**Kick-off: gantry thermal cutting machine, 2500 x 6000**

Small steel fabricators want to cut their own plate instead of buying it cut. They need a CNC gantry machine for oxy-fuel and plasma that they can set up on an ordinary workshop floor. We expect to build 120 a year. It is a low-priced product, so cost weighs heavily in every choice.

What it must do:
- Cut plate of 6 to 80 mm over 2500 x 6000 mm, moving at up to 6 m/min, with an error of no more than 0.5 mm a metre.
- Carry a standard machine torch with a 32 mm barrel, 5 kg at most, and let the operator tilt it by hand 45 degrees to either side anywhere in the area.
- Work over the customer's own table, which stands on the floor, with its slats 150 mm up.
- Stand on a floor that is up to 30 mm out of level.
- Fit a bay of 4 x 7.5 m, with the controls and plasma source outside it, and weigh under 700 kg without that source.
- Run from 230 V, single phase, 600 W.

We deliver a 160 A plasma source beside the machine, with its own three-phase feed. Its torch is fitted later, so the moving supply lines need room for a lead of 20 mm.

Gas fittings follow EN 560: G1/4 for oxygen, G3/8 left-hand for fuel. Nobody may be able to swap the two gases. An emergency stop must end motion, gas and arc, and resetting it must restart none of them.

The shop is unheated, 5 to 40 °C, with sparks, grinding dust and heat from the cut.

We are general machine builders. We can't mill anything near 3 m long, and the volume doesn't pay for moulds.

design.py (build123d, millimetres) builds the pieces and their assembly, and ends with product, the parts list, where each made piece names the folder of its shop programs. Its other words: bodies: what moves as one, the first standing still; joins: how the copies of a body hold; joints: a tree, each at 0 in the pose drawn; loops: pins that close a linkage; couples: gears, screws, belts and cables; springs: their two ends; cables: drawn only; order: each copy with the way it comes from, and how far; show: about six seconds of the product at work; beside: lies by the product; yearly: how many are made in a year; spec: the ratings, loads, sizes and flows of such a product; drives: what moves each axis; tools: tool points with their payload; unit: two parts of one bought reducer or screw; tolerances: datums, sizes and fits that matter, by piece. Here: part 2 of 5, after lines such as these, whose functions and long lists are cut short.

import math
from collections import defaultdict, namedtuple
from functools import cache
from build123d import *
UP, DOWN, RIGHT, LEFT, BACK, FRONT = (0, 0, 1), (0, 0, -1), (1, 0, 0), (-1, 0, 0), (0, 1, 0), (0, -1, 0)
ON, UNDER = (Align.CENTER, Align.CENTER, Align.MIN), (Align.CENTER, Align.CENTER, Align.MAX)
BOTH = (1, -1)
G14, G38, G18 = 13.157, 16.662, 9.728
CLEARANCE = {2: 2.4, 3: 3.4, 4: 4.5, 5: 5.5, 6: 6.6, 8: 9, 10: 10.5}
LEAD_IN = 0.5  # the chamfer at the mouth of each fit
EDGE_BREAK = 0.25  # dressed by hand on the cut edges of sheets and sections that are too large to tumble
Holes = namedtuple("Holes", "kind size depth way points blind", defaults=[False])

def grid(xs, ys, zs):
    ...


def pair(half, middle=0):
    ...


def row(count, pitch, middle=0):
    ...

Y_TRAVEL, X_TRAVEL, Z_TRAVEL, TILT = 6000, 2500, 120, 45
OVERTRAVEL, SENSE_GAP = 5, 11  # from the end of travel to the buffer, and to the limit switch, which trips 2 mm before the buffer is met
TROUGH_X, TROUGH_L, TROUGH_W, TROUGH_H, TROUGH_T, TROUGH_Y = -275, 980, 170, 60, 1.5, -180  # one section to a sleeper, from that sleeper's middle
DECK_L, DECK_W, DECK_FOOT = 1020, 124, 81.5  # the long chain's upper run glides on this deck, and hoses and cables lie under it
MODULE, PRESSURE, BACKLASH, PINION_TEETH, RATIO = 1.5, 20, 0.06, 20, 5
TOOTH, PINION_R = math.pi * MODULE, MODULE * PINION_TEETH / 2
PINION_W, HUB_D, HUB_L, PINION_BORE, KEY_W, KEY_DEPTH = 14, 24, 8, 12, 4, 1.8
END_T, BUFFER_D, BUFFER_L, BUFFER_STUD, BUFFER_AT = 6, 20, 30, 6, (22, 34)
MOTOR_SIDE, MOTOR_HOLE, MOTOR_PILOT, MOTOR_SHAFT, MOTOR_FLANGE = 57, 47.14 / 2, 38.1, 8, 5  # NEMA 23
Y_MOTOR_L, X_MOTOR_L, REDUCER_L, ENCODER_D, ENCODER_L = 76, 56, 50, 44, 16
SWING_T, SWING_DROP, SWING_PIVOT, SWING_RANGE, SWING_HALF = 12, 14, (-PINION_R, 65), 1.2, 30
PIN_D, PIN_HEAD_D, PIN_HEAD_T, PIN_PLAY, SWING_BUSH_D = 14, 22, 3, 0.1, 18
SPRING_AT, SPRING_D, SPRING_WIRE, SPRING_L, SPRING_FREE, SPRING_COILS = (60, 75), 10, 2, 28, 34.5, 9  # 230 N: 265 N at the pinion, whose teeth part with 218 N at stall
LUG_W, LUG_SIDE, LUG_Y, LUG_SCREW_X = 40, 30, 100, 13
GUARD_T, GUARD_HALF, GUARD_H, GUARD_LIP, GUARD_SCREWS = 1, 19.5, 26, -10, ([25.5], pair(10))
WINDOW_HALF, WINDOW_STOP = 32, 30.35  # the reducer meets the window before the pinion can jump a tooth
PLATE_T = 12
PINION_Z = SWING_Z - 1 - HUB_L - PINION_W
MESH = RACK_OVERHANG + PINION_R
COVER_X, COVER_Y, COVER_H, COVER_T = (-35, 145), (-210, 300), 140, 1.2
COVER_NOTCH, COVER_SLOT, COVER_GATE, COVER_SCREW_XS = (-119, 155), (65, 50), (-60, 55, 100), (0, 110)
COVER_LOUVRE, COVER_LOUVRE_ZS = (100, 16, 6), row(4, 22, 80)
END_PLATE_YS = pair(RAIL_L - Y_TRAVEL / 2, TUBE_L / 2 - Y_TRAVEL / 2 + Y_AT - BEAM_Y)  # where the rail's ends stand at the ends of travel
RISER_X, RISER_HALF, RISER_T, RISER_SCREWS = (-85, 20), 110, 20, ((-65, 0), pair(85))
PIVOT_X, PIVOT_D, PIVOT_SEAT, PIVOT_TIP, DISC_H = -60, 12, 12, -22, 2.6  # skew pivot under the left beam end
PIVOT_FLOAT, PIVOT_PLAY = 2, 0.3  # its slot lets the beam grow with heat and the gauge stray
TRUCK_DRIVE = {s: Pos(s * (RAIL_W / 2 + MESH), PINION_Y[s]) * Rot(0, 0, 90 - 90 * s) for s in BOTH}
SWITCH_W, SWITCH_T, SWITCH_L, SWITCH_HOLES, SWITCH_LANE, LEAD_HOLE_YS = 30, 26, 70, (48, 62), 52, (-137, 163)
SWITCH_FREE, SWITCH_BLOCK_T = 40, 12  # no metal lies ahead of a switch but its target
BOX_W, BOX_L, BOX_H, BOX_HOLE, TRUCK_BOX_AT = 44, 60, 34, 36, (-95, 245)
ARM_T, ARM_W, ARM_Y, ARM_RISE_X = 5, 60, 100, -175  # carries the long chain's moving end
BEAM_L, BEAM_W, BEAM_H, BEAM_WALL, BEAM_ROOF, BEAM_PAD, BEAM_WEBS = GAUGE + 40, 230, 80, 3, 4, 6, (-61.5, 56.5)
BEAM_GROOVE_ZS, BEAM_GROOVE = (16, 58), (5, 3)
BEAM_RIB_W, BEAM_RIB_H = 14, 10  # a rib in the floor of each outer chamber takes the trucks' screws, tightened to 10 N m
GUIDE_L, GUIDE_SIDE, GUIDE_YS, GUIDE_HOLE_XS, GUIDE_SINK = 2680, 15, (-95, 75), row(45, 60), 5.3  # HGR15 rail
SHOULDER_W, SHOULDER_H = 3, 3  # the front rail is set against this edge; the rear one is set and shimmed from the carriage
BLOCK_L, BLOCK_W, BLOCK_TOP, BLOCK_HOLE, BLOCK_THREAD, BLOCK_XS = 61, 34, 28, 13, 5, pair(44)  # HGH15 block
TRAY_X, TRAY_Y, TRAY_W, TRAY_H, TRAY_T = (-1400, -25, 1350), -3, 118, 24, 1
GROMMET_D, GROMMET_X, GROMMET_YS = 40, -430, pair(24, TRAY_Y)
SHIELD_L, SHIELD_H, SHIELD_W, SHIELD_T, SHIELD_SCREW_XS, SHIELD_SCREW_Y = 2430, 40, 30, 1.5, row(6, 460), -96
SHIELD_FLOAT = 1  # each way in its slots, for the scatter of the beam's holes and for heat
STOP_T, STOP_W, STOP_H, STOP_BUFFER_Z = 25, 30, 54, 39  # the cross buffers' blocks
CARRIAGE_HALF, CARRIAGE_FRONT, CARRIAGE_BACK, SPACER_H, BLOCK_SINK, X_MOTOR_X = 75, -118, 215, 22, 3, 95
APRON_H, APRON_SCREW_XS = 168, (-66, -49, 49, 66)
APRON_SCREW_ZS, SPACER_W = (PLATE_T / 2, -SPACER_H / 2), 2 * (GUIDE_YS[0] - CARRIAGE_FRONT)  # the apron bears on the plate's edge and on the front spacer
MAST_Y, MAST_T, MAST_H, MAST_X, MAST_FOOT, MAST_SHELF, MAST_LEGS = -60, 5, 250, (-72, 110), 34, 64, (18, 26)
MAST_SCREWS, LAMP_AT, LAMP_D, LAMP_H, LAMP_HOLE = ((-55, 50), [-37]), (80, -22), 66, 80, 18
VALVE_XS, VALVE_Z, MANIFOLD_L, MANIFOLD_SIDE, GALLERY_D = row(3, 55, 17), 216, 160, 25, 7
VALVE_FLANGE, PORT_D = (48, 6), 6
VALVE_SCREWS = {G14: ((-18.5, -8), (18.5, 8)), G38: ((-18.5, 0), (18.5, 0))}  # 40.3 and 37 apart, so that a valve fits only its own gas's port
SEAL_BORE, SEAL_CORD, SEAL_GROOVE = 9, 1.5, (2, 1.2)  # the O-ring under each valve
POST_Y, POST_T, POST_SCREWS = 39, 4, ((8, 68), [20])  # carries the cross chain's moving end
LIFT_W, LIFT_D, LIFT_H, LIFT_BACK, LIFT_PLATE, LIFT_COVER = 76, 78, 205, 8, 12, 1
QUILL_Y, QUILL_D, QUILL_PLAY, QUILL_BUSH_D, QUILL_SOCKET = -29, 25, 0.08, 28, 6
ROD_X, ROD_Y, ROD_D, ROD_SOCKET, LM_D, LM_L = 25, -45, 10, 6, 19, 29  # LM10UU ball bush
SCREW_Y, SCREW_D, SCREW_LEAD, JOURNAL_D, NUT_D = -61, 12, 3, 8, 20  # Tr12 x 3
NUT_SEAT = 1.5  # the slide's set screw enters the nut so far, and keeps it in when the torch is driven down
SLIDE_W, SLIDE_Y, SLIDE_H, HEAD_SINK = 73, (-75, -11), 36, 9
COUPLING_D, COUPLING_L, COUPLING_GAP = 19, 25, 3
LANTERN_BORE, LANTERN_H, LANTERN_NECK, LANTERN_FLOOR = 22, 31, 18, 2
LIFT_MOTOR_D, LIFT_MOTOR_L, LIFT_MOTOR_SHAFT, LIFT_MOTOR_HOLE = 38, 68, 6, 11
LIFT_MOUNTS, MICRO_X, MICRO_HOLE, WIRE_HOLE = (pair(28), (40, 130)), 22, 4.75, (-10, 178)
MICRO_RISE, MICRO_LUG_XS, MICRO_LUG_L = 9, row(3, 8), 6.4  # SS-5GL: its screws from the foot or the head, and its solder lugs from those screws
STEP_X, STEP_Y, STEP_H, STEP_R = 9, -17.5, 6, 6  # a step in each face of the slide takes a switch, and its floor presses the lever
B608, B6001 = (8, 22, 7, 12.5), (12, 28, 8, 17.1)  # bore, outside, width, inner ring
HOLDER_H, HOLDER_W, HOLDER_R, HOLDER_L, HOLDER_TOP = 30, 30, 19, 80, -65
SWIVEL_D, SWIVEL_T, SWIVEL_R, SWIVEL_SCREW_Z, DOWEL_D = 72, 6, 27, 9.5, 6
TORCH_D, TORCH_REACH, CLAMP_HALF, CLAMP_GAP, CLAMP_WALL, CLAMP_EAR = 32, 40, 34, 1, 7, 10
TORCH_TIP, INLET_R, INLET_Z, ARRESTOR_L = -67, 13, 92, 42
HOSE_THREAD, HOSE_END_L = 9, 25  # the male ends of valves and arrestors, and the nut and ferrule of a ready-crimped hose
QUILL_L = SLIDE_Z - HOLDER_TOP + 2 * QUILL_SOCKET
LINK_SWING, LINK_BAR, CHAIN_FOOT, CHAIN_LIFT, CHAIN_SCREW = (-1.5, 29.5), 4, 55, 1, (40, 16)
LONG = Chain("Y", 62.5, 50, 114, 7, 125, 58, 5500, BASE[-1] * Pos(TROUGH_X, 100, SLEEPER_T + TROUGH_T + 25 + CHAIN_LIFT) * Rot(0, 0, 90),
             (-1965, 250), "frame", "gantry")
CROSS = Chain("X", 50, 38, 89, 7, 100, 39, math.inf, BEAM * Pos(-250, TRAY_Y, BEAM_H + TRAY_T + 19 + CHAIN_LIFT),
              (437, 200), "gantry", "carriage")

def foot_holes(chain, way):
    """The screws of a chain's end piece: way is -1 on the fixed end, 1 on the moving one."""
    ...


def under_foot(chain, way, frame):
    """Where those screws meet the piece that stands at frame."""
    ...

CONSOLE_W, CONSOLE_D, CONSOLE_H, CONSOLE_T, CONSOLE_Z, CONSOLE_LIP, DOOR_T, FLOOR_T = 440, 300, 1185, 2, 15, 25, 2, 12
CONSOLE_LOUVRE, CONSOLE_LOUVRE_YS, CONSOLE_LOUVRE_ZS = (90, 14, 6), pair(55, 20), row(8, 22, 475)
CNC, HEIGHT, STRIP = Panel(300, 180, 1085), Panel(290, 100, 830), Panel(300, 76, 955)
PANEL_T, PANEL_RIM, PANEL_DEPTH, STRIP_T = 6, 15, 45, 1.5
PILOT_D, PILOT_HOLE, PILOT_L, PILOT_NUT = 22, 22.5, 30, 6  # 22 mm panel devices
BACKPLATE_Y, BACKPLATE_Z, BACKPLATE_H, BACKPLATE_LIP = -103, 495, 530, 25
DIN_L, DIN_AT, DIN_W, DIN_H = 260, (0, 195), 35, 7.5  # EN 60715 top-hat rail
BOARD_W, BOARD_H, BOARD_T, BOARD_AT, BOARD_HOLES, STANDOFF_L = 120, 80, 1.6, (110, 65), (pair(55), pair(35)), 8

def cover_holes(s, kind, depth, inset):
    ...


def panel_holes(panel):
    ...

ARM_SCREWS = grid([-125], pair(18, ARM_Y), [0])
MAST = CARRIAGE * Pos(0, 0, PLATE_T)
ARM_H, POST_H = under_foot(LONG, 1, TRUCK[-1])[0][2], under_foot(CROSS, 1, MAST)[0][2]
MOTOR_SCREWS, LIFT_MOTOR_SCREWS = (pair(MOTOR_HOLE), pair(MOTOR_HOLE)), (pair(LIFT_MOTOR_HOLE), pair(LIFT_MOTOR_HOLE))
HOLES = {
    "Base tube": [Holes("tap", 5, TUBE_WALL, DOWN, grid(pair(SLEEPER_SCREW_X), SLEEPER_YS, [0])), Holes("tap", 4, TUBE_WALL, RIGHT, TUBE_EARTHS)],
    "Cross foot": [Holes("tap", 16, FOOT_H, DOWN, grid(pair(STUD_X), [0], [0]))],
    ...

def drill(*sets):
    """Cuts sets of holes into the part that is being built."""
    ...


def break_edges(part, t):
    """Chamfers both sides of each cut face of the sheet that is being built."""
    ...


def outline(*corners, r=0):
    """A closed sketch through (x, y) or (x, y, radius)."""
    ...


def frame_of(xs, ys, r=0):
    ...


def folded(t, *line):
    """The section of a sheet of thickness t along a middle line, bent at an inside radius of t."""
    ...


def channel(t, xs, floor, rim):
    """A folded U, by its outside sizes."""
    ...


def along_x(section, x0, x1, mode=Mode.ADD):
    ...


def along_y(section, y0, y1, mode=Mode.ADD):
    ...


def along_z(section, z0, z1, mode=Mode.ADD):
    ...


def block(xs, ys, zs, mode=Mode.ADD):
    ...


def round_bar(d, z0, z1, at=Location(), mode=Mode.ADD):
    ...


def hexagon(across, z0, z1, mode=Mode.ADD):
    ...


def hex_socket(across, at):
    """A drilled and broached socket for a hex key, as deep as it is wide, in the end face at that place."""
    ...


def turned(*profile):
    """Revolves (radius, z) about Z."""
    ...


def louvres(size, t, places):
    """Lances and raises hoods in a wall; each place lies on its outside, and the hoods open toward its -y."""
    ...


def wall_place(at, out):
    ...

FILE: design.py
def rubber_stud(d, high, stud):
    with BuildPart() as buffer:
        Cylinder(d / 2, high, align=ON)
        fillet(buffer.edges().sort_by(Axis.Z)[-1], 3)
        round_bar(6, -stud, 0)
    return buffer.part


@cache
def make_buffer():
    return rubber_stud(BUFFER_D, BUFFER_L, BUFFER_STUD)


@cache
def make_trough(dressed=True):
    with BuildPart() as trough:
        along_y(channel(TROUGH_T, pair(TROUGH_W / 2), 0, TROUGH_H), *pair(TROUGH_L / 2))
        if dressed:
            break_edges(trough, TROUGH_T)
        drill(*HOLES["Trough"])
    return trough.part


@cache
def make_glide_deck(dressed=True):
    wall, foot, top = (DECK_W - TROUGH_T) / 2, TROUGH_T / 2, CHAIN_LIFT + LONG.high - TROUGH_T / 2
    with BuildPart() as deck:  # level with the top of the chain's lower run
        along_y(folded(TROUGH_T, (-DECK_FOOT, foot), (-wall, foot), (-wall, top), (wall, top), (wall, foot), (DECK_FOOT, foot)), 0, DECK_L)
        if dressed:
            break_edges(deck, TROUGH_T)
        drill(*HOLES["Glide deck"])
    return deck.part


# ======================================================================================================== Drive unit
def motor_square(r=5):
    return frame_of(pair(MOTOR_SIDE / 2), pair(MOTOR_SIDE / 2), r)


@cache
def make_swing_plate():
    (sx, sy), half, seat = SPRING_AT, SWING_HALF, SPRING_D / 2 + 0.5
    with BuildPart() as plate:
        along_z(outline((-half, -half), (half, -half), (half, 40, 8), (sx + 12, 56), (sx + 12, sy + 3, 2), (sx + seat + 2, sy + 3, 0), (sx + seat, sy, 0),
                        (sx - seat, sy, 0), (sx - seat - 2, sy + 3, 0), (0, sy + 3, 0), (-15, sy + 5, 0), (-half, sy + 5, 10), r=4), 0, SWING_T)
        drill(*HOLES["Swing plate"])
    return plate.part


PIN_JOURNAL, PIN_SHANK, PIN_THREAD, PIN_KEY = SWING_T + PIN_PLAY, SWING_T + SWING_DROP + PLATE_T - 3, 17, 4
SWING_PIN = [(0, -PIN_HEAD_T), (PIN_HEAD_D / 2 - 0.5, -PIN_HEAD_T), (PIN_HEAD_D / 2, 0.5 - PIN_HEAD_T), (PIN_HEAD_D / 2, 0), (PIN_D / 2 - 0.02, 0),
             (PIN_D / 2 - 0.02, PIN_JOURNAL), (4.99, PIN_JOURNAL), (4.99, PIN_SHANK + PIN_THREAD - 1), (4, PIN_SHANK + PIN_THREAD), (0, PIN_SHANK + PIN_THREAD)]
SWING_COLLAR = [(5.1, 0), (PIN_HEAD_D / 2 - 0.5, 0), (PIN_HEAD_D / 2, 0.5), (PIN_HEAD_D / 2, SWING_DROP - PIN_PLAY - 0.5),
                (PIN_HEAD_D / 2 - 0.5, SWING_DROP - PIN_PLAY), (5.1, SWING_DROP - PIN_PLAY)]


@cache
def make_swing_pin():
    with BuildPart() as pin:
        turned(*SWING_PIN)
        hex_socket(PIN_KEY, Pos(0, 0, PIN_SHANK + PIN_THREAD))  # a key holds the pin while its nut is tightened
    return pin.part


@cache
def make_swing_collar():
    with BuildPart() as collar:
        turned(*SWING_COLLAR)
    return collar.part


@cache
def make_sleeve(bore, outside, length):
    with BuildPart() as sleeve:
        turned((bore / 2, 0), (outside / 2, 0), (outside / 2, length), (bore / 2, length))
    return sleeve.part


def make_mesh_spring():
    return make_sleeve(SPRING_D - 2 * SPRING_WIRE, SPRING_D, SPRING_L)


@cache
def make_spring_lug():
    with BuildPart() as lug:
        Box(LUG_W, LUG_SIDE, LUG_SIDE, align=UNDER)
        drill(*HOLES["Spring lug"])
    return lug.part


def pinion_section():
    base, root, tip = PINION_R * math.cos(math.radians(PRESSURE)), PINION_R - 1.25 * MODULE, PINION_R + MODULE
    involute = lambda r: math.tan(math.acos(base / r)) - math.acos(base / r)
    half = lambda r: (TOOTH / 4 - BACKLASH / 2) / PINION_R + involute(PINION_R) - involute(max(r, base))
    radii = [base + (tip - base) * k / 4 for k in range(5)]
    with BuildSketch() as section:
        with BuildLine():
            for k in range(PINION_TEETH):
                at = lambda r, turn: Vector(r, 0).rotate(Axis.Z, math.degrees(turn) + 360 * k / PINION_TEETH)
                step = 2 * math.pi / PINION_TEETH
                for s in BOTH:
                    Line(at(root, s * half(root)), at(base, s * half(base)))
                    Spline(*[at(r, s * half(r)) for r in radii])
                ThreePointArc(at(tip, -half(tip)), at(tip, 0), at(tip, half(tip)))
                ThreePointArc(at(root, half(root)), at(root, step / 2), at(root, step - half(root)))
        make_face()
    return section.sketch


@cache
def make_pinion():
    with BuildPart() as pinion:
        along_z(pinion_section(), 0, PINION_W)
        round_bar(HUB_D, PINION_W, PINION_W + HUB_L)
        drill(Holes("ream", PINION_BORE, PINION_W + HUB_L, DOWN, [(0, 0, PINION_W + HUB_L)]))
        block((0, PINION_BORE / 2 + KEY_DEPTH), pair(KEY_W / 2), (0, PINION_W + HUB_L), Mode.SUBTRACT)  # DIN 6885 keyway
        drill(*HOLES["Pinion"])
    return pinion.part


@cache
def make_pinion_guard():
    wall, floor, bend = GUARD_HALF - GUARD_T / 2, GUARD_T / 2 - GUARD_H, 2 * GUARD_T
    with BuildPart() as guard:  # hangs under the swing plate, open toward the rack only
        along_y(folded(GUARD_T, (SWING_HALF, -GUARD_T / 2), (wall, -GUARD_T / 2), (wall, floor), (GUARD_LIP, floor)), *pair(GUARD_HALF - bend - 0.5))
        along_z(folded(GUARD_T, (GUARD_LIP, -wall), (wall, -wall), (wall, wall), (GUARD_LIP, wall)), bend + 0.5 - GUARD_H, -bend - 0.5)
        drill(*HOLES["Pinion guard"])
    return guard.part


# Reducer and motor stand on z = 0, the swing plate's top.
REDUCER_THREADS = [Holes("tap", 5, 10, UP, grid(*MOTOR_SCREWS, [0])), Holes("tap", 4, 10, DOWN, grid(*MOTOR_SCREWS, [REDUCER_L]))]
MOTOR_HOLES = Holes("clear", 4, MOTOR_FLANGE, DOWN, grid(*MOTOR_SCREWS, [REDUCER_L + MOTOR_FLANGE]))
CARRIER_ZS, SUN_ZS, SHAFT_END, KEY_TOP = (12, 24), (24.5, 47), PINION_Z + SWING_DROP, PINION_BORE / 2 + 1.5


@cache
def make_reducer_case():
    with BuildPart() as case:
        along_z(motor_square(), 0, REDUCER_L)
        round_bar(MOTOR_PILOT - 0.04, -3, 0)
        round_bar(PINION_BORE + 0.06, -3, CARRIER_ZS[0], mode=Mode.SUBTRACT)
        round_bar(40, CARRIER_ZS[0] - 0.05, CARRIER_ZS[1] + 0.05, mode=Mode.SUBTRACT)
        round_bar(20.06, CARRIER_ZS[1], REDUCER_L, mode=Mode.SUBTRACT)
        round_bar(24.5, 34.95, 40.05, mode=Mode.SUBTRACT)
        round_bar(MOTOR_PILOT + 0.04, REDUCER_L - 2, REDUCER_L, mode=Mode.SUBTRACT)
        drill(*REDUCER_THREADS)
    return case.part


@cache
def make_reducer_carrier():
    with BuildPart() as carrier:  # output shaft with its 4 x 4 key
        round_bar(39, *CARRIER_ZS)
        round_bar(PINION_BORE - 0.02, SHAFT_END, CARRIER_ZS[0])
        block((0, KEY_TOP), pair(KEY_W / 2 - 0.01), (SHAFT_END + 1, SHAFT_END + PINION_W + HUB_L - 1))
    return carrier.part


def flatted(d, flat):
    with BuildSketch() as section:
        Circle(d / 2)
        add(frame_of((flat, d), pair(d)), mode=Mode.SUBTRACT)
    return section.sketch


@cache
def make_reducer_sun():
    with BuildPart() as sun:
        round_bar(20, *SUN_ZS)
        round_bar(24, 35, 40)
        along_z(flatted(MOTOR_SHAFT + 0.02, MOTOR_SHAFT / 2 - 0.49), 28, SUN_ZS[1], Mode.SUBTRACT)
    return sun.part


@cache
def make_stator(length):
    top = REDUCER_L + length
    with BuildPart() as stator:
        along_z(motor_square(), REDUCER_L, top)
        with Locations(*grid(pair(MOTOR_SIDE / 2), pair(MOTOR_SIDE / 2), [REDUCER_L + MOTOR_FLANGE])):
            Box(19, 19, length, align=ON, mode=Mode.SUBTRACT)
        round_bar(MOTOR_PILOT, REDUCER_L - 1.6, REDUCER_L)
        round_bar(ENCODER_D, top, top + ENCODER_L)
        block(pair(9), (0, MOTOR_SIDE / 2 + 6), (top - 18, top - 6))  # keyed socket
        round_bar(MOTOR_SHAFT + 0.06, REDUCER_L - 2, top - 2, mode=Mode.SUBTRACT)
        round_bar(35, REDUCER_L + 11.95, top - 11.95, mode=Mode.SUBTRACT)
        drill(MOTOR_HOLES)
    return stator.part


@cache
def make_rotor(length):
    with BuildPart() as rotor:
        along_z(flatted(MOTOR_SHAFT, MOTOR_SHAFT / 2 - 0.5), 29, SUN_ZS[1] + 0.5)
        round_bar(MOTOR_SHAFT, SUN_ZS[1] + 0.5, REDUCER_L + length - 3)
        round_bar(34.5, REDUCER_L + 12, REDUCER_L + length - 12)
    return rotor.part


# ======================================================================================================== Trucks
def drive_window(drive):
    return drive * frame_of((-WINDOW_HALF, WINDOW_STOP), pair(WINDOW_HALF), 4)


def truck_plate(s, name, dressed):
    inner, outer, front, back = COVER_X[0] + 2, COVER_X[1] - 2, COVER_Y[0] + COVER_T, COVER_Y[1] - COVER_T
    corners = [(inner, front), (outer, front), (outer, back), (inner, back), (inner, RISER_HALF), (RISER_X[0], RISER_HALF), (RISER_X[0], -RISER_HALF), (inner, -RISER_HALF)]
    with BuildPart() as plate:
        along_z(outline(*[(s * x, y) for x, y in corners], r=4), 0, PLATE_T)
        along_z(drive_window(TRUCK_DRIVE[s]), 0, PLATE_T, Mode.SUBTRACT)
        if s < 0:
            with BuildSketch(Plane.XY), Locations((-PIVOT_X, 0)):
                SlotCenterToCenter(2 * PIVOT_FLOAT, PIVOT_D + PIVOT_PLAY)
            extrude(amount=PLATE_T, mode=Mode.SUBTRACT)
            along_z(frame_of(pair(SWITCH_FREE / 2, -SWITCH_LANE), (END_PLATE_YS[1] - SENSE_GAP, back + SWITCH_FREE), 4), 0, PLATE_T, Mode.SUBTRACT)
        if dressed:
            chamfer(plate.faces().filter_by(Axis.Z).edges(), EDGE_BREAK)
        drill(*HOLES[name])
    return plate.part


@cache
def make_right_truck_plate(dressed=True):
    return truck_plate(1, "Right truck plate", dressed)


@cache
def make_left_truck_plate(dressed=True):
    return truck_plate(-1, "Left truck plate", dressed)


@cache
def make_riser():
    with BuildPart() as riser:
        block(RISER_X, pair(RISER_HALF), (0, RISER_T))
        drill(*HOLES["Riser"])
    return riser.part


@cache
def make_pivot_block():
    with BuildPart() as pivot:
        block([-x for x in RISER_X], pair(RISER_HALF), (0, RISER_T))
        drill(*HOLES["Pivot block"])
    return pivot.part


PIVOT_HEAD = PLATE_T + RISER_T - PIVOT_SEAT + B6001[2]
PIVOT_PIN = [(0, PIVOT_TIP), (5, PIVOT_TIP), (PIVOT_D / 2 - 0.005, PIVOT_TIP + 1), (PIVOT_D / 2 - 0.005, PIVOT_HEAD), (8, PIVOT_HEAD),
             (8, PIVOT_HEAD + 2.5), (7.5, PIVOT_HEAD + 3), (0, PIVOT_HEAD + 3)]


@cache
def make_pivot_pin():
    with BuildPart() as pin:
        turned(*PIVOT_PIN)
        hex_socket(PIN_KEY, Pos(0, 0, PIVOT_TIP) * Rot(180, 0, 0))
    return pin.part


@cache
def make_disc_spring():
    with BuildPart() as discs:  # two DIN 2093 discs rim to rim, as pressed
        turned((6.1, 0), (7, 0), (12.5, 0.4), (12.5, DISC_H - 0.4), (7, DISC_H), (6.1, DISC_H))
    return discs.part


def cover_louvres(s):
    return [wall_place((s * sum(COVER_X) / 2, y, z), out) for y, out in zip(COVER_Y, (FRONT, BACK)) for z in COVER_LOUVRE_ZS]


def cover_channel(s, ends, dressed):
    """The cover's top with its two ends, or with its two sides."""
    xs, bend = sorted(s * x for x in COVER_X), 2 * COVER_T
    with BuildPart() as walls:
        if ends:
            along_x(channel(COVER_T, COVER_Y, COVER_H, 0), xs[0] + bend, xs[1] - bend)
        else:
            along_y(channel(COVER_T, xs, COVER_H, 0), COVER_Y[0] + bend, COVER_Y[1] - bend)
        block((s * COVER_X[0], s * (COVER_X[0] + 2 * bend)), COVER_NOTCH, (0, COVER_H), Mode.SUBTRACT)
        if s > 0:  # the cross chain's loop runs into this slot
            block((COVER_X[0], COVER_SLOT[0]), pair(COVER_SLOT[1], TRAY_Y), (0, COVER_H), Mode.SUBTRACT)
        else:  # cables and hoses come in here
            block(pair(bend, -COVER_X[1]), COVER_GATE[:2], (0, COVER_GATE[2]), Mode.SUBTRACT)
        if dressed:
            break_edges(walls, COVER_T)
    return walls.part


def truck_cover(s, vents=True, dressed=True):
    with BuildPart() as cover:
        add([cover_channel(s, ends, dressed) for ends in (False, True)])
        drill(*cover_holes(s, "clear", COVER_T, 0))
        if vents:
            louvres(COVER_LOUVRE, COVER_T, cover_louvres(s))
    return cover.part


@cache
def make_right_cover():
    return truck_cover(1)


@cache
def make_left_cover():
    return truck_cover(-1)


@cache
def make_chain_arm():
    with BuildPart() as arm:
        along_y(folded(ARM_T, (ARM_SCREWS[0][0] + 12, -ARM_T / 2), (ARM_RISE_X, -ARM_T / 2), (ARM_RISE_X, ARM_H - ARM_T / 2),
                       (TROUGH_X - LONG.wide / 2, ARM_H - ARM_T / 2)), *pair(ARM_W / 2, ARM_Y))
        drill(*HOLES["Chain arm"])
    return arm.part


SWITCH_BORES = Holes("clear", 4, SWITCH_T - 6, DOWN, grid([0], SWITCH_HOLES, [SWITCH_T - 6]))


@cache
def make_limit_switch():
    with BuildPart() as switch:  # senses at y = 0, its lead leaves the other end
        along_z(frame_of(pair(SWITCH_W / 2), (0, SWITCH_L), 8), 0, SWITCH_T)
        drill(SWITCH_BORES, Holes("seat", 8, 6, DOWN, grid([0], SWITCH_HOLES, [SWITCH_T])))
    return switch.part


@cache
def make_switch_block():
    with BuildPart() as pad:
        Box(SWITCH_W, SWITCH_W, SWITCH_BLOCK_T, align=ON)
        drill(*HOLES["Switch block"])
    return pad.part


BOX_BORES = Holes("clear", 4, 3, DOWN, grid([0], pair(BOX_HOLE), [3]))


@cache
def make_junction_box():
    with BuildPart() as box:
        along_z(frame_of(pair(BOX_W / 2), pair(BOX_L / 2), 4), 0, BOX_H)
        along_z(frame_of(pair(8), pair(BOX_HOLE + 5), 3), 0, 3)
        drill(BOX_BORES)
    return box.part


# ======================================================================================================== Beam
def beam_section():
    half, web, edge = BEAM_W / 2, BEAM_WALL / 2, GUIDE_YS[0] + GUIDE_SIDE / 2
    with BuildSketch() as section:
        add(frame_of(pair(half), (0, BEAM_H), 1.5))
        add(frame_of((edge, edge + SHOULDER_W), (BEAM_H, BEAM_H + SHOULDER_H)))
        add(frame_of((BEAM_PAD - half, BEAM_WEBS[0] - web), (BEAM_PAD, BEAM_H - BEAM_PAD), 2), mode=Mode.SUBTRACT)
        add(frame_of((BEAM_WEBS[0] + web, BEAM_WEBS[1] - web), (BEAM_WALL, BEAM_H - BEAM_ROOF), 2), mode=Mode.SUBTRACT)
        add(frame_of((BEAM_WEBS[1] + web, half - BEAM_WALL - 1), (BEAM_PAD, BEAM_H - BEAM_PAD), 0.5), mode=Mode.SUBTRACT)
        for y in RISER_SCREWS[1]:
            add(frame_of(pair(BEAM_RIB_W / 2, y), (BEAM_WALL, BEAM_RIB_H), 1))
            fillet([section.vertices().sort_by_distance((foot, BEAM_PAD, 0))[0] for foot in pair(BEAM_RIB_W / 2, y)], 1)
        for z in BEAM_GROOVE_ZS:
            add(frame_of(pair(BEAM_GROOVE[1], -half), pair(BEAM_GROOVE[0] / 2, z), 1), mode=Mode.SUBTRACT)
    return section.sketch


@cache
def make_beam():
    with BuildPart() as beam:
        along_x(beam_section(), *pair(BEAM_L / 2))
        chamfer(beam.faces().filter_by(Axis.X).edges(), EDGE_BREAK)
        drill(*HOLES["Beam"])
    return beam.part


def guide_section(play=0):
    half = [(7.5, 0), (7.5, 4), (5.5, 6), (5.5, 8), (7.5, 10), (7.5, GUIDE_SIDE - 1), (6.5, GUIDE_SIDE)]
    half = [(y + play, z + play * (z > 12)) for y, z in half]
    return outline(*half, *[(-y, z) for y, z in half[::-1]])


GUIDE_HOLES = Holes("clear", 4, GUIDE_SIDE - GUIDE_SINK, DOWN, grid(GUIDE_HOLE_XS, [0], [GUIDE_SIDE - GUIDE_SINK]))
BLOCK_THREADS = Holes("tap", 4, BLOCK_THREAD, DOWN, grid(pair(BLOCK_HOLE), pair(BLOCK_HOLE), [BLOCK_TOP]))


@cache
def make_guide_rail():
    with BuildPart() as rail:
        along_x(guide_section(), *pair(GUIDE_L / 2))
        drill(GUIDE_HOLES, Holes("seat", 7.5, GUIDE_SINK, DOWN, grid(GUIDE_HOLE_XS, [0], [GUIDE_SIDE])))
    return rail.part


@cache
def make_guide_block():
    with BuildPart() as runner:
        block(pair(20), pair(BLOCK_W / 2), (4.3, BLOCK_TOP))
        block(pair(BLOCK_L / 2), pair(BLOCK_W / 2 - 0.5), (4.3, BLOCK_TOP - 1))  # end caps with their wipers
        along_x(guide_section(0.04), *pair(BLOCK_L), Mode.SUBTRACT)
        drill(BLOCK_THREADS)
    return runner.part


def tray(span, name, dressed):
    with BuildPart() as half:  # butted in the middle
        along_x(channel(TRAY_T, pair(TRAY_W / 2, TRAY_Y), 0, TRAY_H), *span)
        if dressed:
            break_edges(half, TRAY_T)
        drill(*HOLES[name])
    return half.part


@cache
def make_left_tray(dressed=True):
    return tray(TRAY_X[:2], "Left tray", dressed)


@cache
def make_right_tray(dressed=True):
    return tray(TRAY_X[1:], "Right tray", dressed)


@cache
def make_grommet():
    r, lip = GROMMET_D / 2, 1.5
    with BuildPart() as grommet:
        turned((r - 2, -BEAM_ROOF - lip), (r + 1, -BEAM_ROOF - lip), (r + 1, -BEAM_ROOF), (r, -BEAM_ROOF), (r, TRAY_T), (r + 3, TRAY_T), (r + 3, TRAY_T + lip), (r - 2, TRAY_T + lip))
    return grommet.part


@cache
def make_heat_shield(dressed=True):
    face = 1 + SHIELD_T / 2 - BEAM_W / 2
    with BuildPart() as shield:
        along_x(folded(SHIELD_T, (face, -SHIELD_H), (face, -SHIELD_T / 2), (face + SHIELD_W, -SHIELD_T / 2)), *pair(SHIELD_L / 2))
        if dressed:
            break_edges(shield, SHIELD_T)
        with BuildSketch(Plane.XY), Locations(*grid(SHIELD_SCREW_XS, [SHIELD_SCREW_Y], [0])):
            SlotCenterToCenter(2 * SHIELD_FLOAT, CLEARANCE[4])
        extrude(amount=-SHIELD_T, mode=Mode.SUBTRACT)
    return shield.part


@cache
def make_stop_block():
    with BuildPart() as stop:
        block((0, STOP_T), pair(STOP_W / 2), (0, STOP_H))
        drill(*HOLES["Stop block"])
    return stop.part


# ======================================================================================================== Carriage
@cache
def make_carriage_spacer():
    with BuildPart() as spacer:
        Box(2 * CARRIAGE_HALF, SPACER_W, SPACER_H, align=UNDER)
        drill(*HOLES["Carriage spacer"])
    return spacer.part


@cache
def make_carriage_plate(stock=0, dressed=True):
    """stock: what the blank has over on its front edge."""
    x, y, half, front = X_MOTOR_X, BEAM_W / 2 + MESH, CARRIAGE_HALF, CARRIAGE_FRONT - stock
    with BuildPart() as plate:
        along_z(outline((-half, front, 0), (half, front, 0), (half, y - WINDOW_HALF), (x - WINDOW_HALF, y - WINDOW_HALF), (x - WINDOW_HALF, y + WINDOW_STOP),
                        (x + 28, y + WINDOW_STOP), (x + 28, y + 46), (30, CARRIAGE_BACK), (-30, CARRIAGE_BACK), (-half, y), r=4), 0, PLATE_T)
        if dressed:
            chamfer(plate.faces().filter_by(Axis.Z).edges(), EDGE_BREAK)
        drill(*HOLES["Carriage plate"])
    return plate.part


@cache
def make_apron():
    with BuildPart() as apron:
        block(pair(CARRIAGE_HALF), (-PLATE_T, 0), (PLATE_T - APRON_H, PLATE_T + 2))
        drill(*HOLES["Apron"])
    return apron.part


@cache
def make_mast():
    (left, right), y, bar, leg = MAST_X, MAST_Y + MAST_T / 2, VALVE_Z - 20, CARRIAGE_HALF - 3
    with BuildPart() as mast:
        along_x(folded(MAST_T, (MAST_Y + MAST_FOOT, MAST_T / 2), (y, MAST_T / 2), (y, MAST_H - MAST_T / 2), (MAST_Y + MAST_SHELF, MAST_H - MAST_T / 2)), left, right)
        along_y(outline((left, 0, 0), (leg, 0, 0), (leg, bar), (right, bar), (right, MAST_H, 0), (LAMP_AT[0] - 30, MAST_H, 0), (LAMP_AT[0] - 30, VALVE_Z + 18), (left, VALVE_Z + 18), r=3),
                MAST_Y, MAST_Y + MAST_SHELF, Mode.INTERSECT)
        near, far = left + MAST_LEGS[0], leg - MAST_LEGS[1]
        for window in ([(near, 28), (far, 28), (far, 128), (near, 68)], [(near, 118), (far, 178), (far, bar), (near, bar)]):
            along_y(outline(*window, r=4), MAST_Y, MAST_Y + MAST_T, Mode.SUBTRACT)
        drill(*HOLES["Mast"])
    return mast.part


@cache
def make_chain_post():
    y, x = POST_Y - POST_T / 2, under_foot(CROSS, 1, MAST)[0][0]
    with BuildPart() as post:
        along_x(folded(POST_T, (POST_Y - 30, POST_T / 2), (y, POST_T / 2), (y, POST_H - POST_T / 2), (TRAY_Y - CROSS.wide / 2, POST_H - POST_T / 2)), 0, 130)
        along_y(outline((0, 0, 0), (76, 0, 0), (76, 16), (130, 16), (130, POST_H - 16), (x + 16, POST_H - 16), (x + 16, POST_H, 0), (x - 16, POST_H, 0),
                        (x - 16, POST_H - 22), (55, POST_H - 45), (55, 36), (0, 20), r=3), TRAY_Y - CROSS.wide, POST_Y, Mode.INTERSECT)
        drill(*HOLES["Chain post"])
    return post.part


@cache
def make_gas_manifold():
    with BuildPart() as manifold:  # oxygen reaches the left two valves through one gallery, fuel the third
        block(pair(MANIFOLD_L / 2, VALVE_XS[1]), (-MANIFOLD_SIDE, 0), pair(MANIFOLD_SIDE / 2))
        drill(*HOLES["Gas manifold"])
    return manifold.part


# Gas fittings stand on z = 0, the manifold's face; their hose leaves along +y.
VALVE_COIL, VALVE_TAIL, ELBOW_TAIL = Pos(0, 13, 19) * Rot(-90, 0, 0), (0, 34, 55), (0, 21, 20)
VALVE_PORT = Pos(0, VALVE_TAIL[1] - HOSE_END_L, VALVE_TAIL[2]) * Rot(-90, 0, 0)  # the root of the outlet's thread
VALVE_BORES = {size: Holes("clear", 4, VALVE_FLANGE[1], DOWN, [(x, y, VALVE_FLANGE[1]) for x, y in spots]) for size, spots in VALVE_SCREWS.items()}


def hose_tail(tail, d=13):
    round_bar(15, 6, tail[2] + 7)
    round_bar(d, 0, tail[1], Pos(0, 0, tail[2]) * Rot(-90, 0, 0))
    round_bar(PORT_D, -9, tail[2] + 3, mode=Mode.SUBTRACT)
    round_bar(5, 0, tail[1], Pos(0, 0, tail[2]) * Rot(-90, 0, 0), Mode.SUBTRACT)


def union_nut(size):
    """A fuel gas nut is larger, and notched for its left-hand thread."""
    hexagon(19 if size == G38 else 17, 0, 13)
    if size == G38:
        add(Pos(0, 0, 7) * make_sleeve(19.5, 24, 1), mode=Mode.SUBTRACT)


@cache
def make_gas_valve(size):
    (long, thick), (wide, deep), outside = VALVE_FLANGE, SEAL_GROOVE, SEAL_BORE + 2 * SEAL_CORD
    groove = make_sleeve(outside - 2 * wide, outside, deep)
    with BuildPart() as valve:
        along_z(frame_of(pair(long / 2), pair(MANIFOLD_SIDE / 2), 2), 0, thick)
        along_z(frame_of(pair(14), pair(13), 3), thick, 34)
        round_bar(10, 0, 40, VALVE_COIL)
        hose_tail((0, VALVE_TAIL[1] - HOSE_END_L + HOSE_THREAD, VALVE_TAIL[2]), size)  # its end is threaded for the hose's nut
        add(groove, mode=Mode.SUBTRACT)
        drill(VALVE_BORES[size])
    return valve.part


@cache
def make_o_ring():
    with BuildPart() as ring:
        Torus((SEAL_BORE + SEAL_CORD) / 2, SEAL_CORD / 2)
    return ring.part


@cache
def make_valve_coil():
    with BuildPart() as coil:
        along_z(frame_of(pair(16), pair(15), 4), 0, 36)
        round_bar(10, 0, 36, mode=Mode.SUBTRACT)
    return coil.part


@cache
def make_hose_elbow(size):
    with BuildPart() as elbow:
        union_nut(size)
        round_bar(size, -9, 0)
        hose_tail(ELBOW_TAIL)
    return elbow.part


@cache
def make_gallery_plug():
    with BuildPart() as plug:  # it seals in its taper thread, which is drawn straight
        round_bar(G18, -8, 0)
        hexagon(5, -4, 0, Mode.SUBTRACT)
    return plug.part


LAMP_THREADS = Holes("tap", 4, 8, UP, grid(pair(LAMP_HOLE), [0], [0]))

@cache
def make_lamp():
    with BuildPart() as lamp:
        turned((0, 0), (LAMP_D / 2, 0), (LAMP_D / 2, 14), (LAMP_D / 2 - 1, 15), (LAMP_D / 2 - 2, LAMP_H, 12), (0, LAMP_H))
        drill(LAMP_THREADS)
    return lamp.part


# ======================================================================================================== Lifter
@cache
def make_lifter_back():
    with BuildPart() as back:
        block(pair(LIFT_W / 2), (-LIFT_BACK, 0), (0, LIFT_H))
        drill(*HOLES["Lifter back"])
    return back.part


def lifter_plate(name):
    half = LIFT_W / 2
    with BuildPart() as plate:
        along_z(outline((-half, -LIFT_D, 2), (half, -LIFT_D, 2), (half, -LIFT_BACK), (-half, -LIFT_BACK)), 0, LIFT_PLATE)
        drill(*HOLES[name])
    return plate.part


@cache
def make_lifter_foot():
    return lifter_plate("Lifter foot")


@cache
def make_lifter_head():
    return lifter_plate("Lifter head")


@cache
def make_lifter_slide():
    with BuildPart() as slide:
        along_z(frame_of(pair(SLIDE_W / 2), SLIDE_Y, 3), 0, SLIDE_H)
        for z in (0, SLIDE_H - STEP_H):
            along_z(frame_of((STEP_X, SLIDE_W), (STEP_Y, 0), STEP_R), z, z + STEP_H, Mode.SUBTRACT)
        drill(*HOLES["Lifter slide"])
    return slide.part


ROD_L = LIFT_H - 2 * (LIFT_PLATE - ROD_SOCKET) - 0.4


@cache
def make_guide_rod():
    with BuildPart() as rod:
        Cylinder(ROD_D / 2, ROD_L, align=ON)
        chamfer(rod.edges().filter_by(GeomType.CIRCLE), LEAD_IN)
    return rod.part


QUILL_R = (QUILL_D - QUILL_PLAY) / 2
QUILL = [(0, 0), (QUILL_R - LEAD_IN, 0), (QUILL_R, LEAD_IN), (QUILL_R, QUILL_L - LEAD_IN), (QUILL_R - LEAD_IN, QUILL_L), (0, QUILL_L)]


@cache
def make_quill():
    with BuildPart() as quill:
        turned(*QUILL)
        drill(*HOLES["Quill"])
    return quill.part


SCREW_TOP = LIFT_H + COUPLING_GAP + 10


@cache
def make_lead_screw():
    with BuildPart() as screw:
        round_bar(JOURNAL_D + 0.005, LIFT_PLATE - B608[2], LIFT_H)  # k5
        round_bar(SCREW_D, LIFT_PLATE, LIFT_H - LIFT_PLATE)
        along_z(flatted(JOURNAL_D - 0.02, JOURNAL_D / 2 - 0.5), LIFT_H, SCREW_TOP)
    return screw.part


@cache
def make_lead_nut():
    with BuildPart() as nut:
        turned((SCREW_D / 2 + 0.04, -3), (NUT_D / 2 + 2, -3), (NUT_D / 2 + 2, 0), (NUT_D / 2 - 0.01, 0), (NUT_D / 2 - 0.01, SLIDE_H), (SCREW_D / 2 + 0.04, SLIDE_H))
        drill(Holes("seat", CLEARANCE[4], NUT_SEAT, BACK, [(0, -NUT_D / 2, SLIDE_H / 2)], True))
    return nut.part


COUPLING_THREADS = Holes("tap", 4, COUPLING_D / 2 - 2, LEFT, grid([COUPLING_D / 2], [0], [5, COUPLING_L - 5]))


@cache
def make_coupling():
    with BuildPart() as coupling:
        Cylinder(COUPLING_D / 2, COUPLING_L, align=ON)
        drill(Holes("bore", JOURNAL_D, COUPLING_L / 2, UP, [(0, 0, 0)]), Holes("bore", LIFT_MOTOR_SHAFT, COUPLING_L / 2, DOWN, [(0, 0, COUPLING_L)]), COUPLING_THREADS)
        for s in BOTH:  # its helical cut is drawn as two slits
            block((s * COUPLING_D, -s * 6), pair(COUPLING_D), pair(0.4, COUPLING_L / 2 + s), Mode.SUBTRACT)
    return coupling.part


# The lantern's spigot enters the upper bearing's own seat: it centres the motor on the screw, and is that bearing's shoulder.
LANTERN_R, LANTERN_END = B608[1] / 2 - 0.03, B608[2] - LIFT_PLATE
LANTERN = [(LANTERN_NECK / 2, LANTERN_END), (LANTERN_R - LEAD_IN, LANTERN_END), (LANTERN_R, LANTERN_END + LEAD_IN), (LANTERN_R, 0), (LIFT_MOTOR_D / 2 - 0.5, 0), (LIFT_MOTOR_D / 2, 0.5),
           (LIFT_MOTOR_D / 2, LANTERN_H - 0.5), (LIFT_MOTOR_D / 2 - 0.5, LANTERN_H), (LANTERN_BORE / 2 + LEAD_IN, LANTERN_H), (LANTERN_BORE / 2, LANTERN_H - LEAD_IN),
           (LANTERN_BORE / 2, LANTERN_FLOOR), (LANTERN_NECK / 2, LANTERN_FLOOR)]


@cache
def make_motor_lantern():
    with BuildPart() as lantern:
        turned(*LANTERN)
        drill(*HOLES["Motor lantern"])
    return lantern.part


LIFT_MOTOR_THREADS = Holes("tap", 3, 9, UP, grid(*LIFT_MOTOR_SCREWS, [0]))


@cache
def make_lift_motor():
    r = LIFT_MOTOR_D / 2
    with BuildPart() as motor:
        turned((3.03, -2), (LANTERN_BORE / 2 - 0.03, -2), (LANTERN_BORE / 2 - 0.03, 0), (r, 0), (r, 20), (r - 1, 20), (r - 1, LIFT_MOTOR_L - 3, 2), (6, LIFT_MOTOR_L - 3),
               (6, LIFT_MOTOR_L), (0, LIFT_MOTOR_L), (0, 12.05), (10.2, 12.05), (10.2, 7.95), (3.03, 7.95))
        drill(LIFT_MOTOR_THREADS)
    return motor.part


@cache
def make_lift_motor_shaft():
    with BuildPart() as shaft:
        along_z(flatted(LIFT_MOTOR_SHAFT - 0.02, LIFT_MOTOR_SHAFT / 2 - 0.5), -14, -3)
        round_bar(LIFT_MOTOR_SHAFT, -3, 8)
        round_bar(20, 8, 12)
    return shaft.part


MICRO_BORES = Holes("clear", 2, 6.4, BACK, grid(pair(MICRO_HOLE), [-6.4], [0]))


@cache
def make_microswitch():
    with BuildPart() as switch:
        block(pair(10), (-6.4, 0), (-2.8, 6.8))
        block((-8, 6), (-5.5, -3.3), (6.8, 9.4))  # the lever, as the slide holds it at the end of its stroke
        for x in MICRO_LUG_XS:
            block(pair(0.25, x), (-4.8, -1.6), (-MICRO_LUG_L, 0))
        drill(MICRO_BORES)
    return switch.part


@cache
def make_lifter_cover(dressed=True):
    with BuildPart() as cover:
        along_z(channel(LIFT_COVER, pair(LIFT_W / 2 + LIFT_COVER), -LIFT_D - LIFT_COVER, -1), 0, LIFT_H - 1)
        if dressed:
            break_edges(cover, LIFT_COVER)
        drill(*HOLES["Lifter cover"])
    return cover.part


@cache
def make_bearing_ring(size, inner):
    bore, outside, width, race = size
    return make_sleeve(bore, race, width) if inner else make_sleeve(race + 0.06, outside, width)


# ======================================================================================================== Torch
@cache
def make_torch_arm():
    with BuildPart() as arm:
        with BuildSketch() as plan:
            Circle(HOLDER_R)
            add(frame_of(pair(HOLDER_W / 2), (-HOLDER_L, 0)))
            fillet(plan.vertices().filter_by_position(Axis.Y, -HOLDER_R, -1), 10)
        extrude(amount=HOLDER_H / 2, both=True)
        drill(*HOLES["Torch arm"])
    return arm.part


@cache
def make_swivel_plate():
    with BuildPart() as plate:
        with BuildSketch(Plane.XZ):
            Circle(SWIVEL_D / 2)
            for middle in (0, 180):
                SlotArc(Edge.make_circle(SWIVEL_R, start_angle=middle - TILT, end_angle=middle + TILT), SWIVEL_T, mode=Mode.SUBTRACT)
        extrude(amount=SWIVEL_T)
        drill(*HOLES["Swivel plate"])
    return plate.part


@cache
def make_torch_saddle():
    with BuildPart() as saddle:
        with BuildSketch():
            add(frame_of(pair(CLAMP_HALF), (CLAMP_GAP, TORCH_REACH), 2))
            Circle(TORCH_D / 2, mode=Mode.SUBTRACT)  # the 32 mm barrel of a machine torch
        extrude(amount=HOLDER_H / 2, both=True)
        drill(*HOLES["Torch saddle"])
    return saddle.part


@cache
def make_torch_cap():
    with BuildPart() as cap:
        with BuildSketch():
            add(outline((-CLAMP_HALF, -CLAMP_GAP), (CLAMP_HALF, -CLAMP_GAP), (CLAMP_HALF, -CLAMP_GAP - CLAMP_EAR), (18, -CLAMP_GAP - CLAMP_EAR, 6),
                        (11, -TORCH_D / 2 - CLAMP_WALL, 12), (-11, -TORCH_D / 2 - CLAMP_WALL, 12), (-18, -CLAMP_GAP - CLAMP_EAR, 6), (-CLAMP_HALF, -CLAMP_GAP - CLAMP_EAR), r=2))
            Circle(TORCH_D / 2, mode=Mode.SUBTRACT)
        extrude(amount=HOLDER_H / 2, both=True)
        drill(*HOLES["Torch cap"])
    return cap.part


INLETS = [Rot(0, 0, turn) * Pos(INLET_R, 0, INLET_Z) for turn in (200, 80, 320)]  # heating oxygen, cutting oxygen, fuel
INLET_THREADS = (G14, G14, G38)


@cache
def make_torch():
    with BuildPart() as torch:
        turned((0, TORCH_TIP), (5, TORCH_TIP), (9, TORCH_TIP + 10), (9, -42), (13, -42), (13, -28), (TORCH_D / 2, -28), (TORCH_D / 2, 36), (21, 40), (21, 68), (0, 68))
        for at, size in zip(INLETS, INLET_THREADS):
            round_bar(15, 68 - INLET_Z, -4, at)
            round_bar(size + 2, -4, 0, at)
            round_bar(size, 0, 9, at)
        for turn in (195, 270, 345):  # needle valves
            spindle = Rot(0, 0, turn) * Pos(0, 0, 54) * Rot(0, 90, 0)
            round_bar(13, 0, 33, spindle)
            round_bar(6, 33, 42, spindle)
            round_bar(22, 42, 50, spindle)
    return torch.part


@cache
def make_arrestor(size):
    with BuildPart() as arrestor:
        union_nut(size)
        round_bar(20, 13, ARRESTOR_L)
        round_bar(size, ARRESTOR_L, ARRESTOR_L + HOSE_THREAD)
        round_bar(size, 0, 10, mode=Mode.SUBTRACT)
    return arrestor.part


@cache
def make_hose_end(size):
    with BuildPart() as end:  # the nut of a ready-crimped hose, with the ferrule behind it
        union_nut(size)
        round_bar(13, 13, HOSE_END_L)
        round_bar(size, 0, HOSE_THREAD, mode=Mode.SUBTRACT)
        round_bar(5, HOSE_THREAD, HOSE_END_L, mode=Mode.SUBTRACT)
    return end.part


@cache
def make_hose_coupling(mouth):
    with BuildPart() as coupling:  # ISO 7289: each gas has its own mouth, whose profile is drawn plain
        turned((3, 0), (7, 0), (7, 18), (11, 20), (11, 50), (mouth / 2, 50), (mouth / 2, 35), (3, 35))
    return coupling.part


# ======================================================================================================== Drag chains
def link_half(chain, at, far, outer):
    """One lap of each side plate, round about the pin at x = at. The inner lap has the pin and a slot, the outer one the eye and a stud that ends the swing."""
    r, lap, pin, stud = chain.high / 2, (chain.wall - 0.4) / 2, chain.high / 7, chain.high * 0.33
    with BuildSketch() as plate:
        with Locations((at, 0)):
            Circle(r)
            if outer:
                Circle(pin + 0.15, mode=Mode.SUBTRACT)
        add(frame_of(sorted((at, far)), pair(r)))
        with Locations((at, 0)):
            if outer:
                Circle(pin + 0.15, mode=Mode.SUBTRACT)
            else:
                SlotArc(Edge.make_circle(stud, start_angle=180 - LINK_SWING[1], end_angle=180 - LINK_SWING[0]), 5.1, mode=Mode.SUBTRACT)
    for s in BOTH:
        face = chain.wide / 2 - (0 if outer else chain.wall - lap)
        along_y(plate.sketch, *sorted((s * face, s * (face - lap))))
        across = Rot(-90 * s, 0, 0)
        if outer:
            round_bar(5, face - chain.wall + 0.5, face - lap, Pos(at - stud, 0, 0) * across)
        else:
            round_bar(2 * pin, face, chain.wide / 2, Pos(at, 0, 0) * across)


def link_sides(chain, xs):
    for s in BOTH:
        block(xs, (s * chain.wide / 2, s * (chain.wide / 2 - chain.wall)), pair(chain.high / 2))


@cache
def make_link(chain):
    r, middle = chain.high / 2, chain.pitch / 2
    with BuildPart() as link:
        link_sides(chain, (r + 0.5, chain.pitch - r - 0.5))
        link_half(chain, 0, middle, False)
        link_half(chain, chain.pitch, middle, True)
        for s in BOTH:
            block(pair(chain.pitch / 5, middle), pair(chain.wide / 2 - chain.wall), (s * r, s * (r - LINK_BAR)))
    return link.part


@cache
def make_chain_foot(chain, way):
    r = chain.high / 2
    with BuildPart() as foot:
        link_sides(chain, (way * (r + 0.5), way * CHAIN_FOOT))
        link_half(chain, 0, way * CHAIN_FOOT, way < 0)
        block((way * (r + 3), way * CHAIN_FOOT), pair(chain.wide / 2), (way * (r - LINK_BAR), way * (r + CHAIN_LIFT)))
        drill(foot_holes(chain, way))
    return foot.part


def chain_angles(chain, travel=0):
    def headings(run, turn):
        along = [(k + 0.5) * chain.pitch - run for k in range(chain.links)]
        return [min(max(s, 0) / chain.radius, turn - (s - turn * chain.radius) / chain.droop) for s in along]

    def miss(run, turn):
        angles = headings(run, turn)
        return (chain.pitch * sum(map(math.cos, angles)) - chain.end[0] - travel, chain.pitch * sum(map(math.sin, angles)) - chain.end[1])

    run, turn = (chain.links * chain.pitch - math.pi * chain.radius + chain.end[0] + travel) / 2, math.pi
    for _ in range(20):
        (x, z), (xr, zr), (xt, zt) = miss(run, turn), miss(run + 1, turn), miss(run, turn + 0.001)
        det = (xr - x) * (zt - z) - (zr - z) * (xt - x)
        run, turn = run - (x * (zt - z) - z * (xt - x)) / det, turn - 0.001 * ((xr - x) * z - (zr - z) * x) / det
    return [math.degrees(a) for a in headings(run, turn)]


def chain_bends(chain, travel=0):
    angles = chain_angles(chain, travel)
    return [b - a for a, b in zip([0, *angles], angles)]


@cache
def link_places(chain):
    places, at = [], chain.frame
    for bend in chain_bends(chain):
        places.append(at * Rot(0, -bend, 0))
        at = places[-1] * Pos(chain.pitch, 0, 0)
    return places


# ======================================================================================================== Console
CONSOLE_LOUVRES = [wall_place((s * CONSOLE_W / 2, y, z), (s, 0, 0)) for s in BOTH for y in CONSOLE_LOUVRE_YS for z in CONSOLE_LOUVRE_ZS]


def panel_window(panel):
    return frame_of(pair(panel.w / 2 - PANEL_RIM), pair(panel.h / 2 - PANEL_RIM, panel.z))


@cache
def make_console_body(vents=True, dressed=True):
    x, y = (CONSOLE_W - CONSOLE_T) / 2, (CONSOLE_D - CONSOLE_T) / 2
    with BuildPart() as body:
        along_z(folded(CONSOLE_T, (CONSOLE_LIP - x, y), (-x, y), (-x, -y), (x, -y), (x, y), (x - CONSOLE_LIP, y)), CONSOLE_Z, CONSOLE_H - CONSOLE_T)
        for panel in (CNC, HEIGHT):
            along_y(panel_window(panel), -CONSOLE_D / 2, 0, Mode.SUBTRACT)
        if dressed:
            break_edges(body, CONSOLE_T)
        drill(*HOLES["Console body"])
        if vents:
            louvres(CONSOLE_LOUVRE, CONSOLE_T, CONSOLE_LOUVRES)
    return body.part


@cache
def make_console_lid(dressed=True):
    with BuildPart() as lid:
        along_z(frame_of(pair(CONSOLE_W / 2), pair(CONSOLE_D / 2), 2 * CONSOLE_T), -CONSOLE_T, 0)
        if dressed:
            break_edges(lid, CONSOLE_T)
    return lid.part


@cache
def make_console_floor():
    with BuildPart() as floor:  # thick, so that the tall cabinet stands at 10 degrees with its door off
        along_z(frame_of(pair(CONSOLE_W / 2 - CONSOLE_T - 0.1), pair(CONSOLE_D / 2 - CONSOLE_T - 0.1), 3), 0, FLOOR_T)
        drill(*HOLES["Console floor"])
    return floor.part


@cache
def make_console_door(dressed=True):
    with BuildPart() as door:
        along_y(frame_of(pair(CONSOLE_W / 2 - 5), (CONSOLE_Z, CONSOLE_H), 4), 0, DOOR_T)
        if dressed:
            break_edges(door, DOOR_T)
        drill(*HOLES["Console door"])
    return door.part


@cache
def make_backplate():
    with BuildPart() as plate:
        along_y(channel(CONSOLE_T, pair(CONSOLE_W / 2 - CONSOLE_T - 0.05), 0, -BACKPLATE_LIP), *pair(BACKPLATE_H / 2))
        drill(*HOLES["Backplate"])
    return plate.part


@cache
def make_button_strip(dressed=True):
    with BuildPart() as strip:
        along_z(frame_of(pair(STRIP.w / 2), pair(STRIP.h / 2), 3), 0, STRIP_T)
        if dressed:
            break_edges(strip, STRIP_T)
        drill(*HOLES["Button strip"])
    return strip.part


@cache
def make_io_board():
    with BuildPart() as board:
        Box(BOARD_W, BOARD_H, BOARD_T, align=ON)
        drill(*HOLES["IO board"])
    return board.part


Keys = namedtuple("Keys", "xs ys w h")
KEYS = {CNC: [Keys(row(5, 15, 92), row(6, 11, 36), 11, 8), Keys(row(3, 13, 75), row(3, 13, -20), 10, 10), Keys(row(2, 13, 116), row(3, 13, -20), 10, 10),
              Keys(row(3, 24, 88), [-58], 16, 16), Keys(row(8, 21, -45), [-58], 13, 11)],
        HEIGHT: [Keys((22, 44, 76, 98, 120), (-2, 20), 11, 11)]}
SCREENS, SCREEN_RIM = {CNC: (pair(77, -45), pair(45, 15)), HEIGHT: (pair(55, -62), pair(22, 10))}, 6


@cache
def make_keypad(panel):
    xs, ys = [x for keys in KEYS[panel] for x in keys.xs], [y for keys in KEYS[panel] for y in keys.ys]
    with BuildPart() as pad:
        block((min(xs) - 9, max(xs) + 9), (min(ys) - 9, max(ys) + 9), (0, 1))
        for keys in KEYS[panel]:
            with Locations(*grid(keys.xs, keys.ys, [0])):
                Box(keys.w, keys.h, PANEL_T + 1, align=ON)
    return pad.part


@cache
def make_screen(panel):
    with BuildPart() as screen:
        block(*SCREENS[panel], (PANEL_T - 3, PANEL_T - 1))
    return screen.part


def bezel_holes(panel):
    return Holes("clear", 4, PANEL_T, DOWN, [(x, y, PANEL_T) for x, y, _ in panel_holes(panel)])


@cache
def make_panel_case(panel):
    with BuildPart() as case:
        block(pair(panel.w / 2 - PANEL_RIM - 1), pair(panel.h / 2 - PANEL_RIM - 1), (-PANEL_DEPTH, 0))
        block(pair(panel.w / 2 - 13), pair(panel.h / 2 - 13), (0, PANEL_T))
        if panel == CNC:
            along_z(frame_of(*[(low - SCREEN_RIM, high + SCREEN_RIM) for low, high in SCREENS[panel]], 3), PANEL_T, PANEL_T + 1)
        block(*SCREENS[panel], (PANEL_T - 3, PANEL_T + 1), Mode.SUBTRACT)
        add(make_keypad(panel), mode=Mode.SUBTRACT)
    return case.part


@cache
def make_bezel(panel):
    with BuildPart() as bezel:
        along_z(frame_of(pair(panel.w / 2), pair(panel.h / 2), 4), 0, PANEL_T)
        block(pair(panel.w / 2 - 13), pair(panel.h / 2 - 13), (0, PANEL_T), Mode.SUBTRACT)
        drill(bezel_holes(panel))
    return bezel.part


PILOT_HEADS = {"button": [(14.5, 8), (11, 8), (11, 13)], "lamp": [(14.5, 5), (11, 6), (9, 14)], "selector": [(14.5, 9)], "key": [(14.5, 10), (9, 12)],
               "stop": [(14.5, 10), (10, 10), (10, 18), (21, 18), (21, 27), (15, 33)], "main": [(14.5, 2)], "usb": [(15, 4), (13, 22)],
               "socket": [(14, 3), (9, 3), (9, 12)], "gland": [(14, 5), (11, 5), (11, 10), (13, 10), (13, 22), (8, 27)]}


@cache
def make_pilot(kind):
    """A device for a 22 mm panel hole; its nut holds it from behind."""
    head = PILOT_HEADS[kind]
    with BuildPart() as pilot:
        turned((0, -PILOT_L), (PILOT_D / 2 - 1.5, -PILOT_L), (PILOT_D / 2 - 1.5, -14), (PILOT_D / 2, -14), (PILOT_D / 2, 0), (head[0][0], 0), *head, (0, head[-1][1]))
        if kind == "selector":
            block(pair(3), pair(13), (9, 24))
        if kind == "key":
            block(pair(1.2), pair(10), (12, 36))
        if kind == "main":
            along_z(frame_of(pair(36), pair(36), 5), 0, 9)
            round_bar(48, 9, 18)
            block(pair(6), pair(27), (18, 34))
        if kind == "gland":
            round_bar(9, -PILOT_L, 27, mode=Mode.SUBTRACT)
    return pilot.part


@cache
def make_pilot_nut():
    with BuildPart() as nut:
        hexagon(27, 0, PILOT_NUT)
        round_bar(PILOT_D, 0, PILOT_NUT, mode=Mode.SUBTRACT)
    return nut.part


PLUG_Z, PLUG_L = 4, 44


@cache
def make_plug():
    with BuildPart() as plug:
        turned((9, 0), (12, 0), (12, 12), (9.5, 12), (9.5, 32), (7, PLUG_L), (0, PLUG_L), (0, 8), (9, 8))
    return plug.part


@cache
def make_mains_plug():
    with BuildPart() as plug:
        turned((0, 0), (6, 0), (8, 20), (18, 32), (18, 52), (0, 52))
        for x in pair(9.5):  # CEE 7/7 pins
            round_bar(4.8, 52, 71, Pos(x, 0, 0))
    return plug.part


def lug_holes(m):
    return Holes("clear", 4, 2, DOWN, grid([0], pair(m.h / 2 + 5), [2]))


@cache
def make_module(m):
    with BuildPart() as module:
        Box(m.w, m.h, m.d, align=ON)
        Box(m.w, m.h + 20, 2, align=ON)
        with Locations(*grid([0], row(7, m.h / 10), [m.d])):  # vents
            Box(m.w / 2, 2, 1, align=UNDER, mode=Mode.SUBTRACT)
        drill(lug_holes(m))
    return module.part


DIN_HOLES = Holes("clear", 4, 1, DOWN, grid(pair(DIN_L / 2 - 10), [0], [1]))


@cache
def make_din_rail():
    half = [(13.5, 0), (13.5, DIN_H - 1), (DIN_W / 2, DIN_H - 1), (DIN_W / 2, DIN_H), (12.5, DIN_H), (12.5, 1)]
    with BuildPart() as rail:
        along_x(outline(*[(-y, z) for y, z in half[::-1]], *half), *pair(DIN_L / 2))
        drill(DIN_HOLES)
    return rail.part


@cache
def make_din_device(m):
    with BuildPart() as device:
        block(pair(m.w / 2), pair(m.h / 2), (DIN_H - 3, m.d * 0.7))
        block(pair(m.w / 2), pair(m.h / 4), (DIN_H, m.d))
        block(pair(m.w), pair(DIN_W / 2), (DIN_H - 1, DIN_H), Mode.SUBTRACT)
        block(pair(m.w), pair(DIN_W / 2 - 1.5), (0, DIN_H), Mode.SUBTRACT)
    return device.part


WASHER_T, EARTH_LUG_T, EARTH_LUG_L = 0.5, 0.8, 16
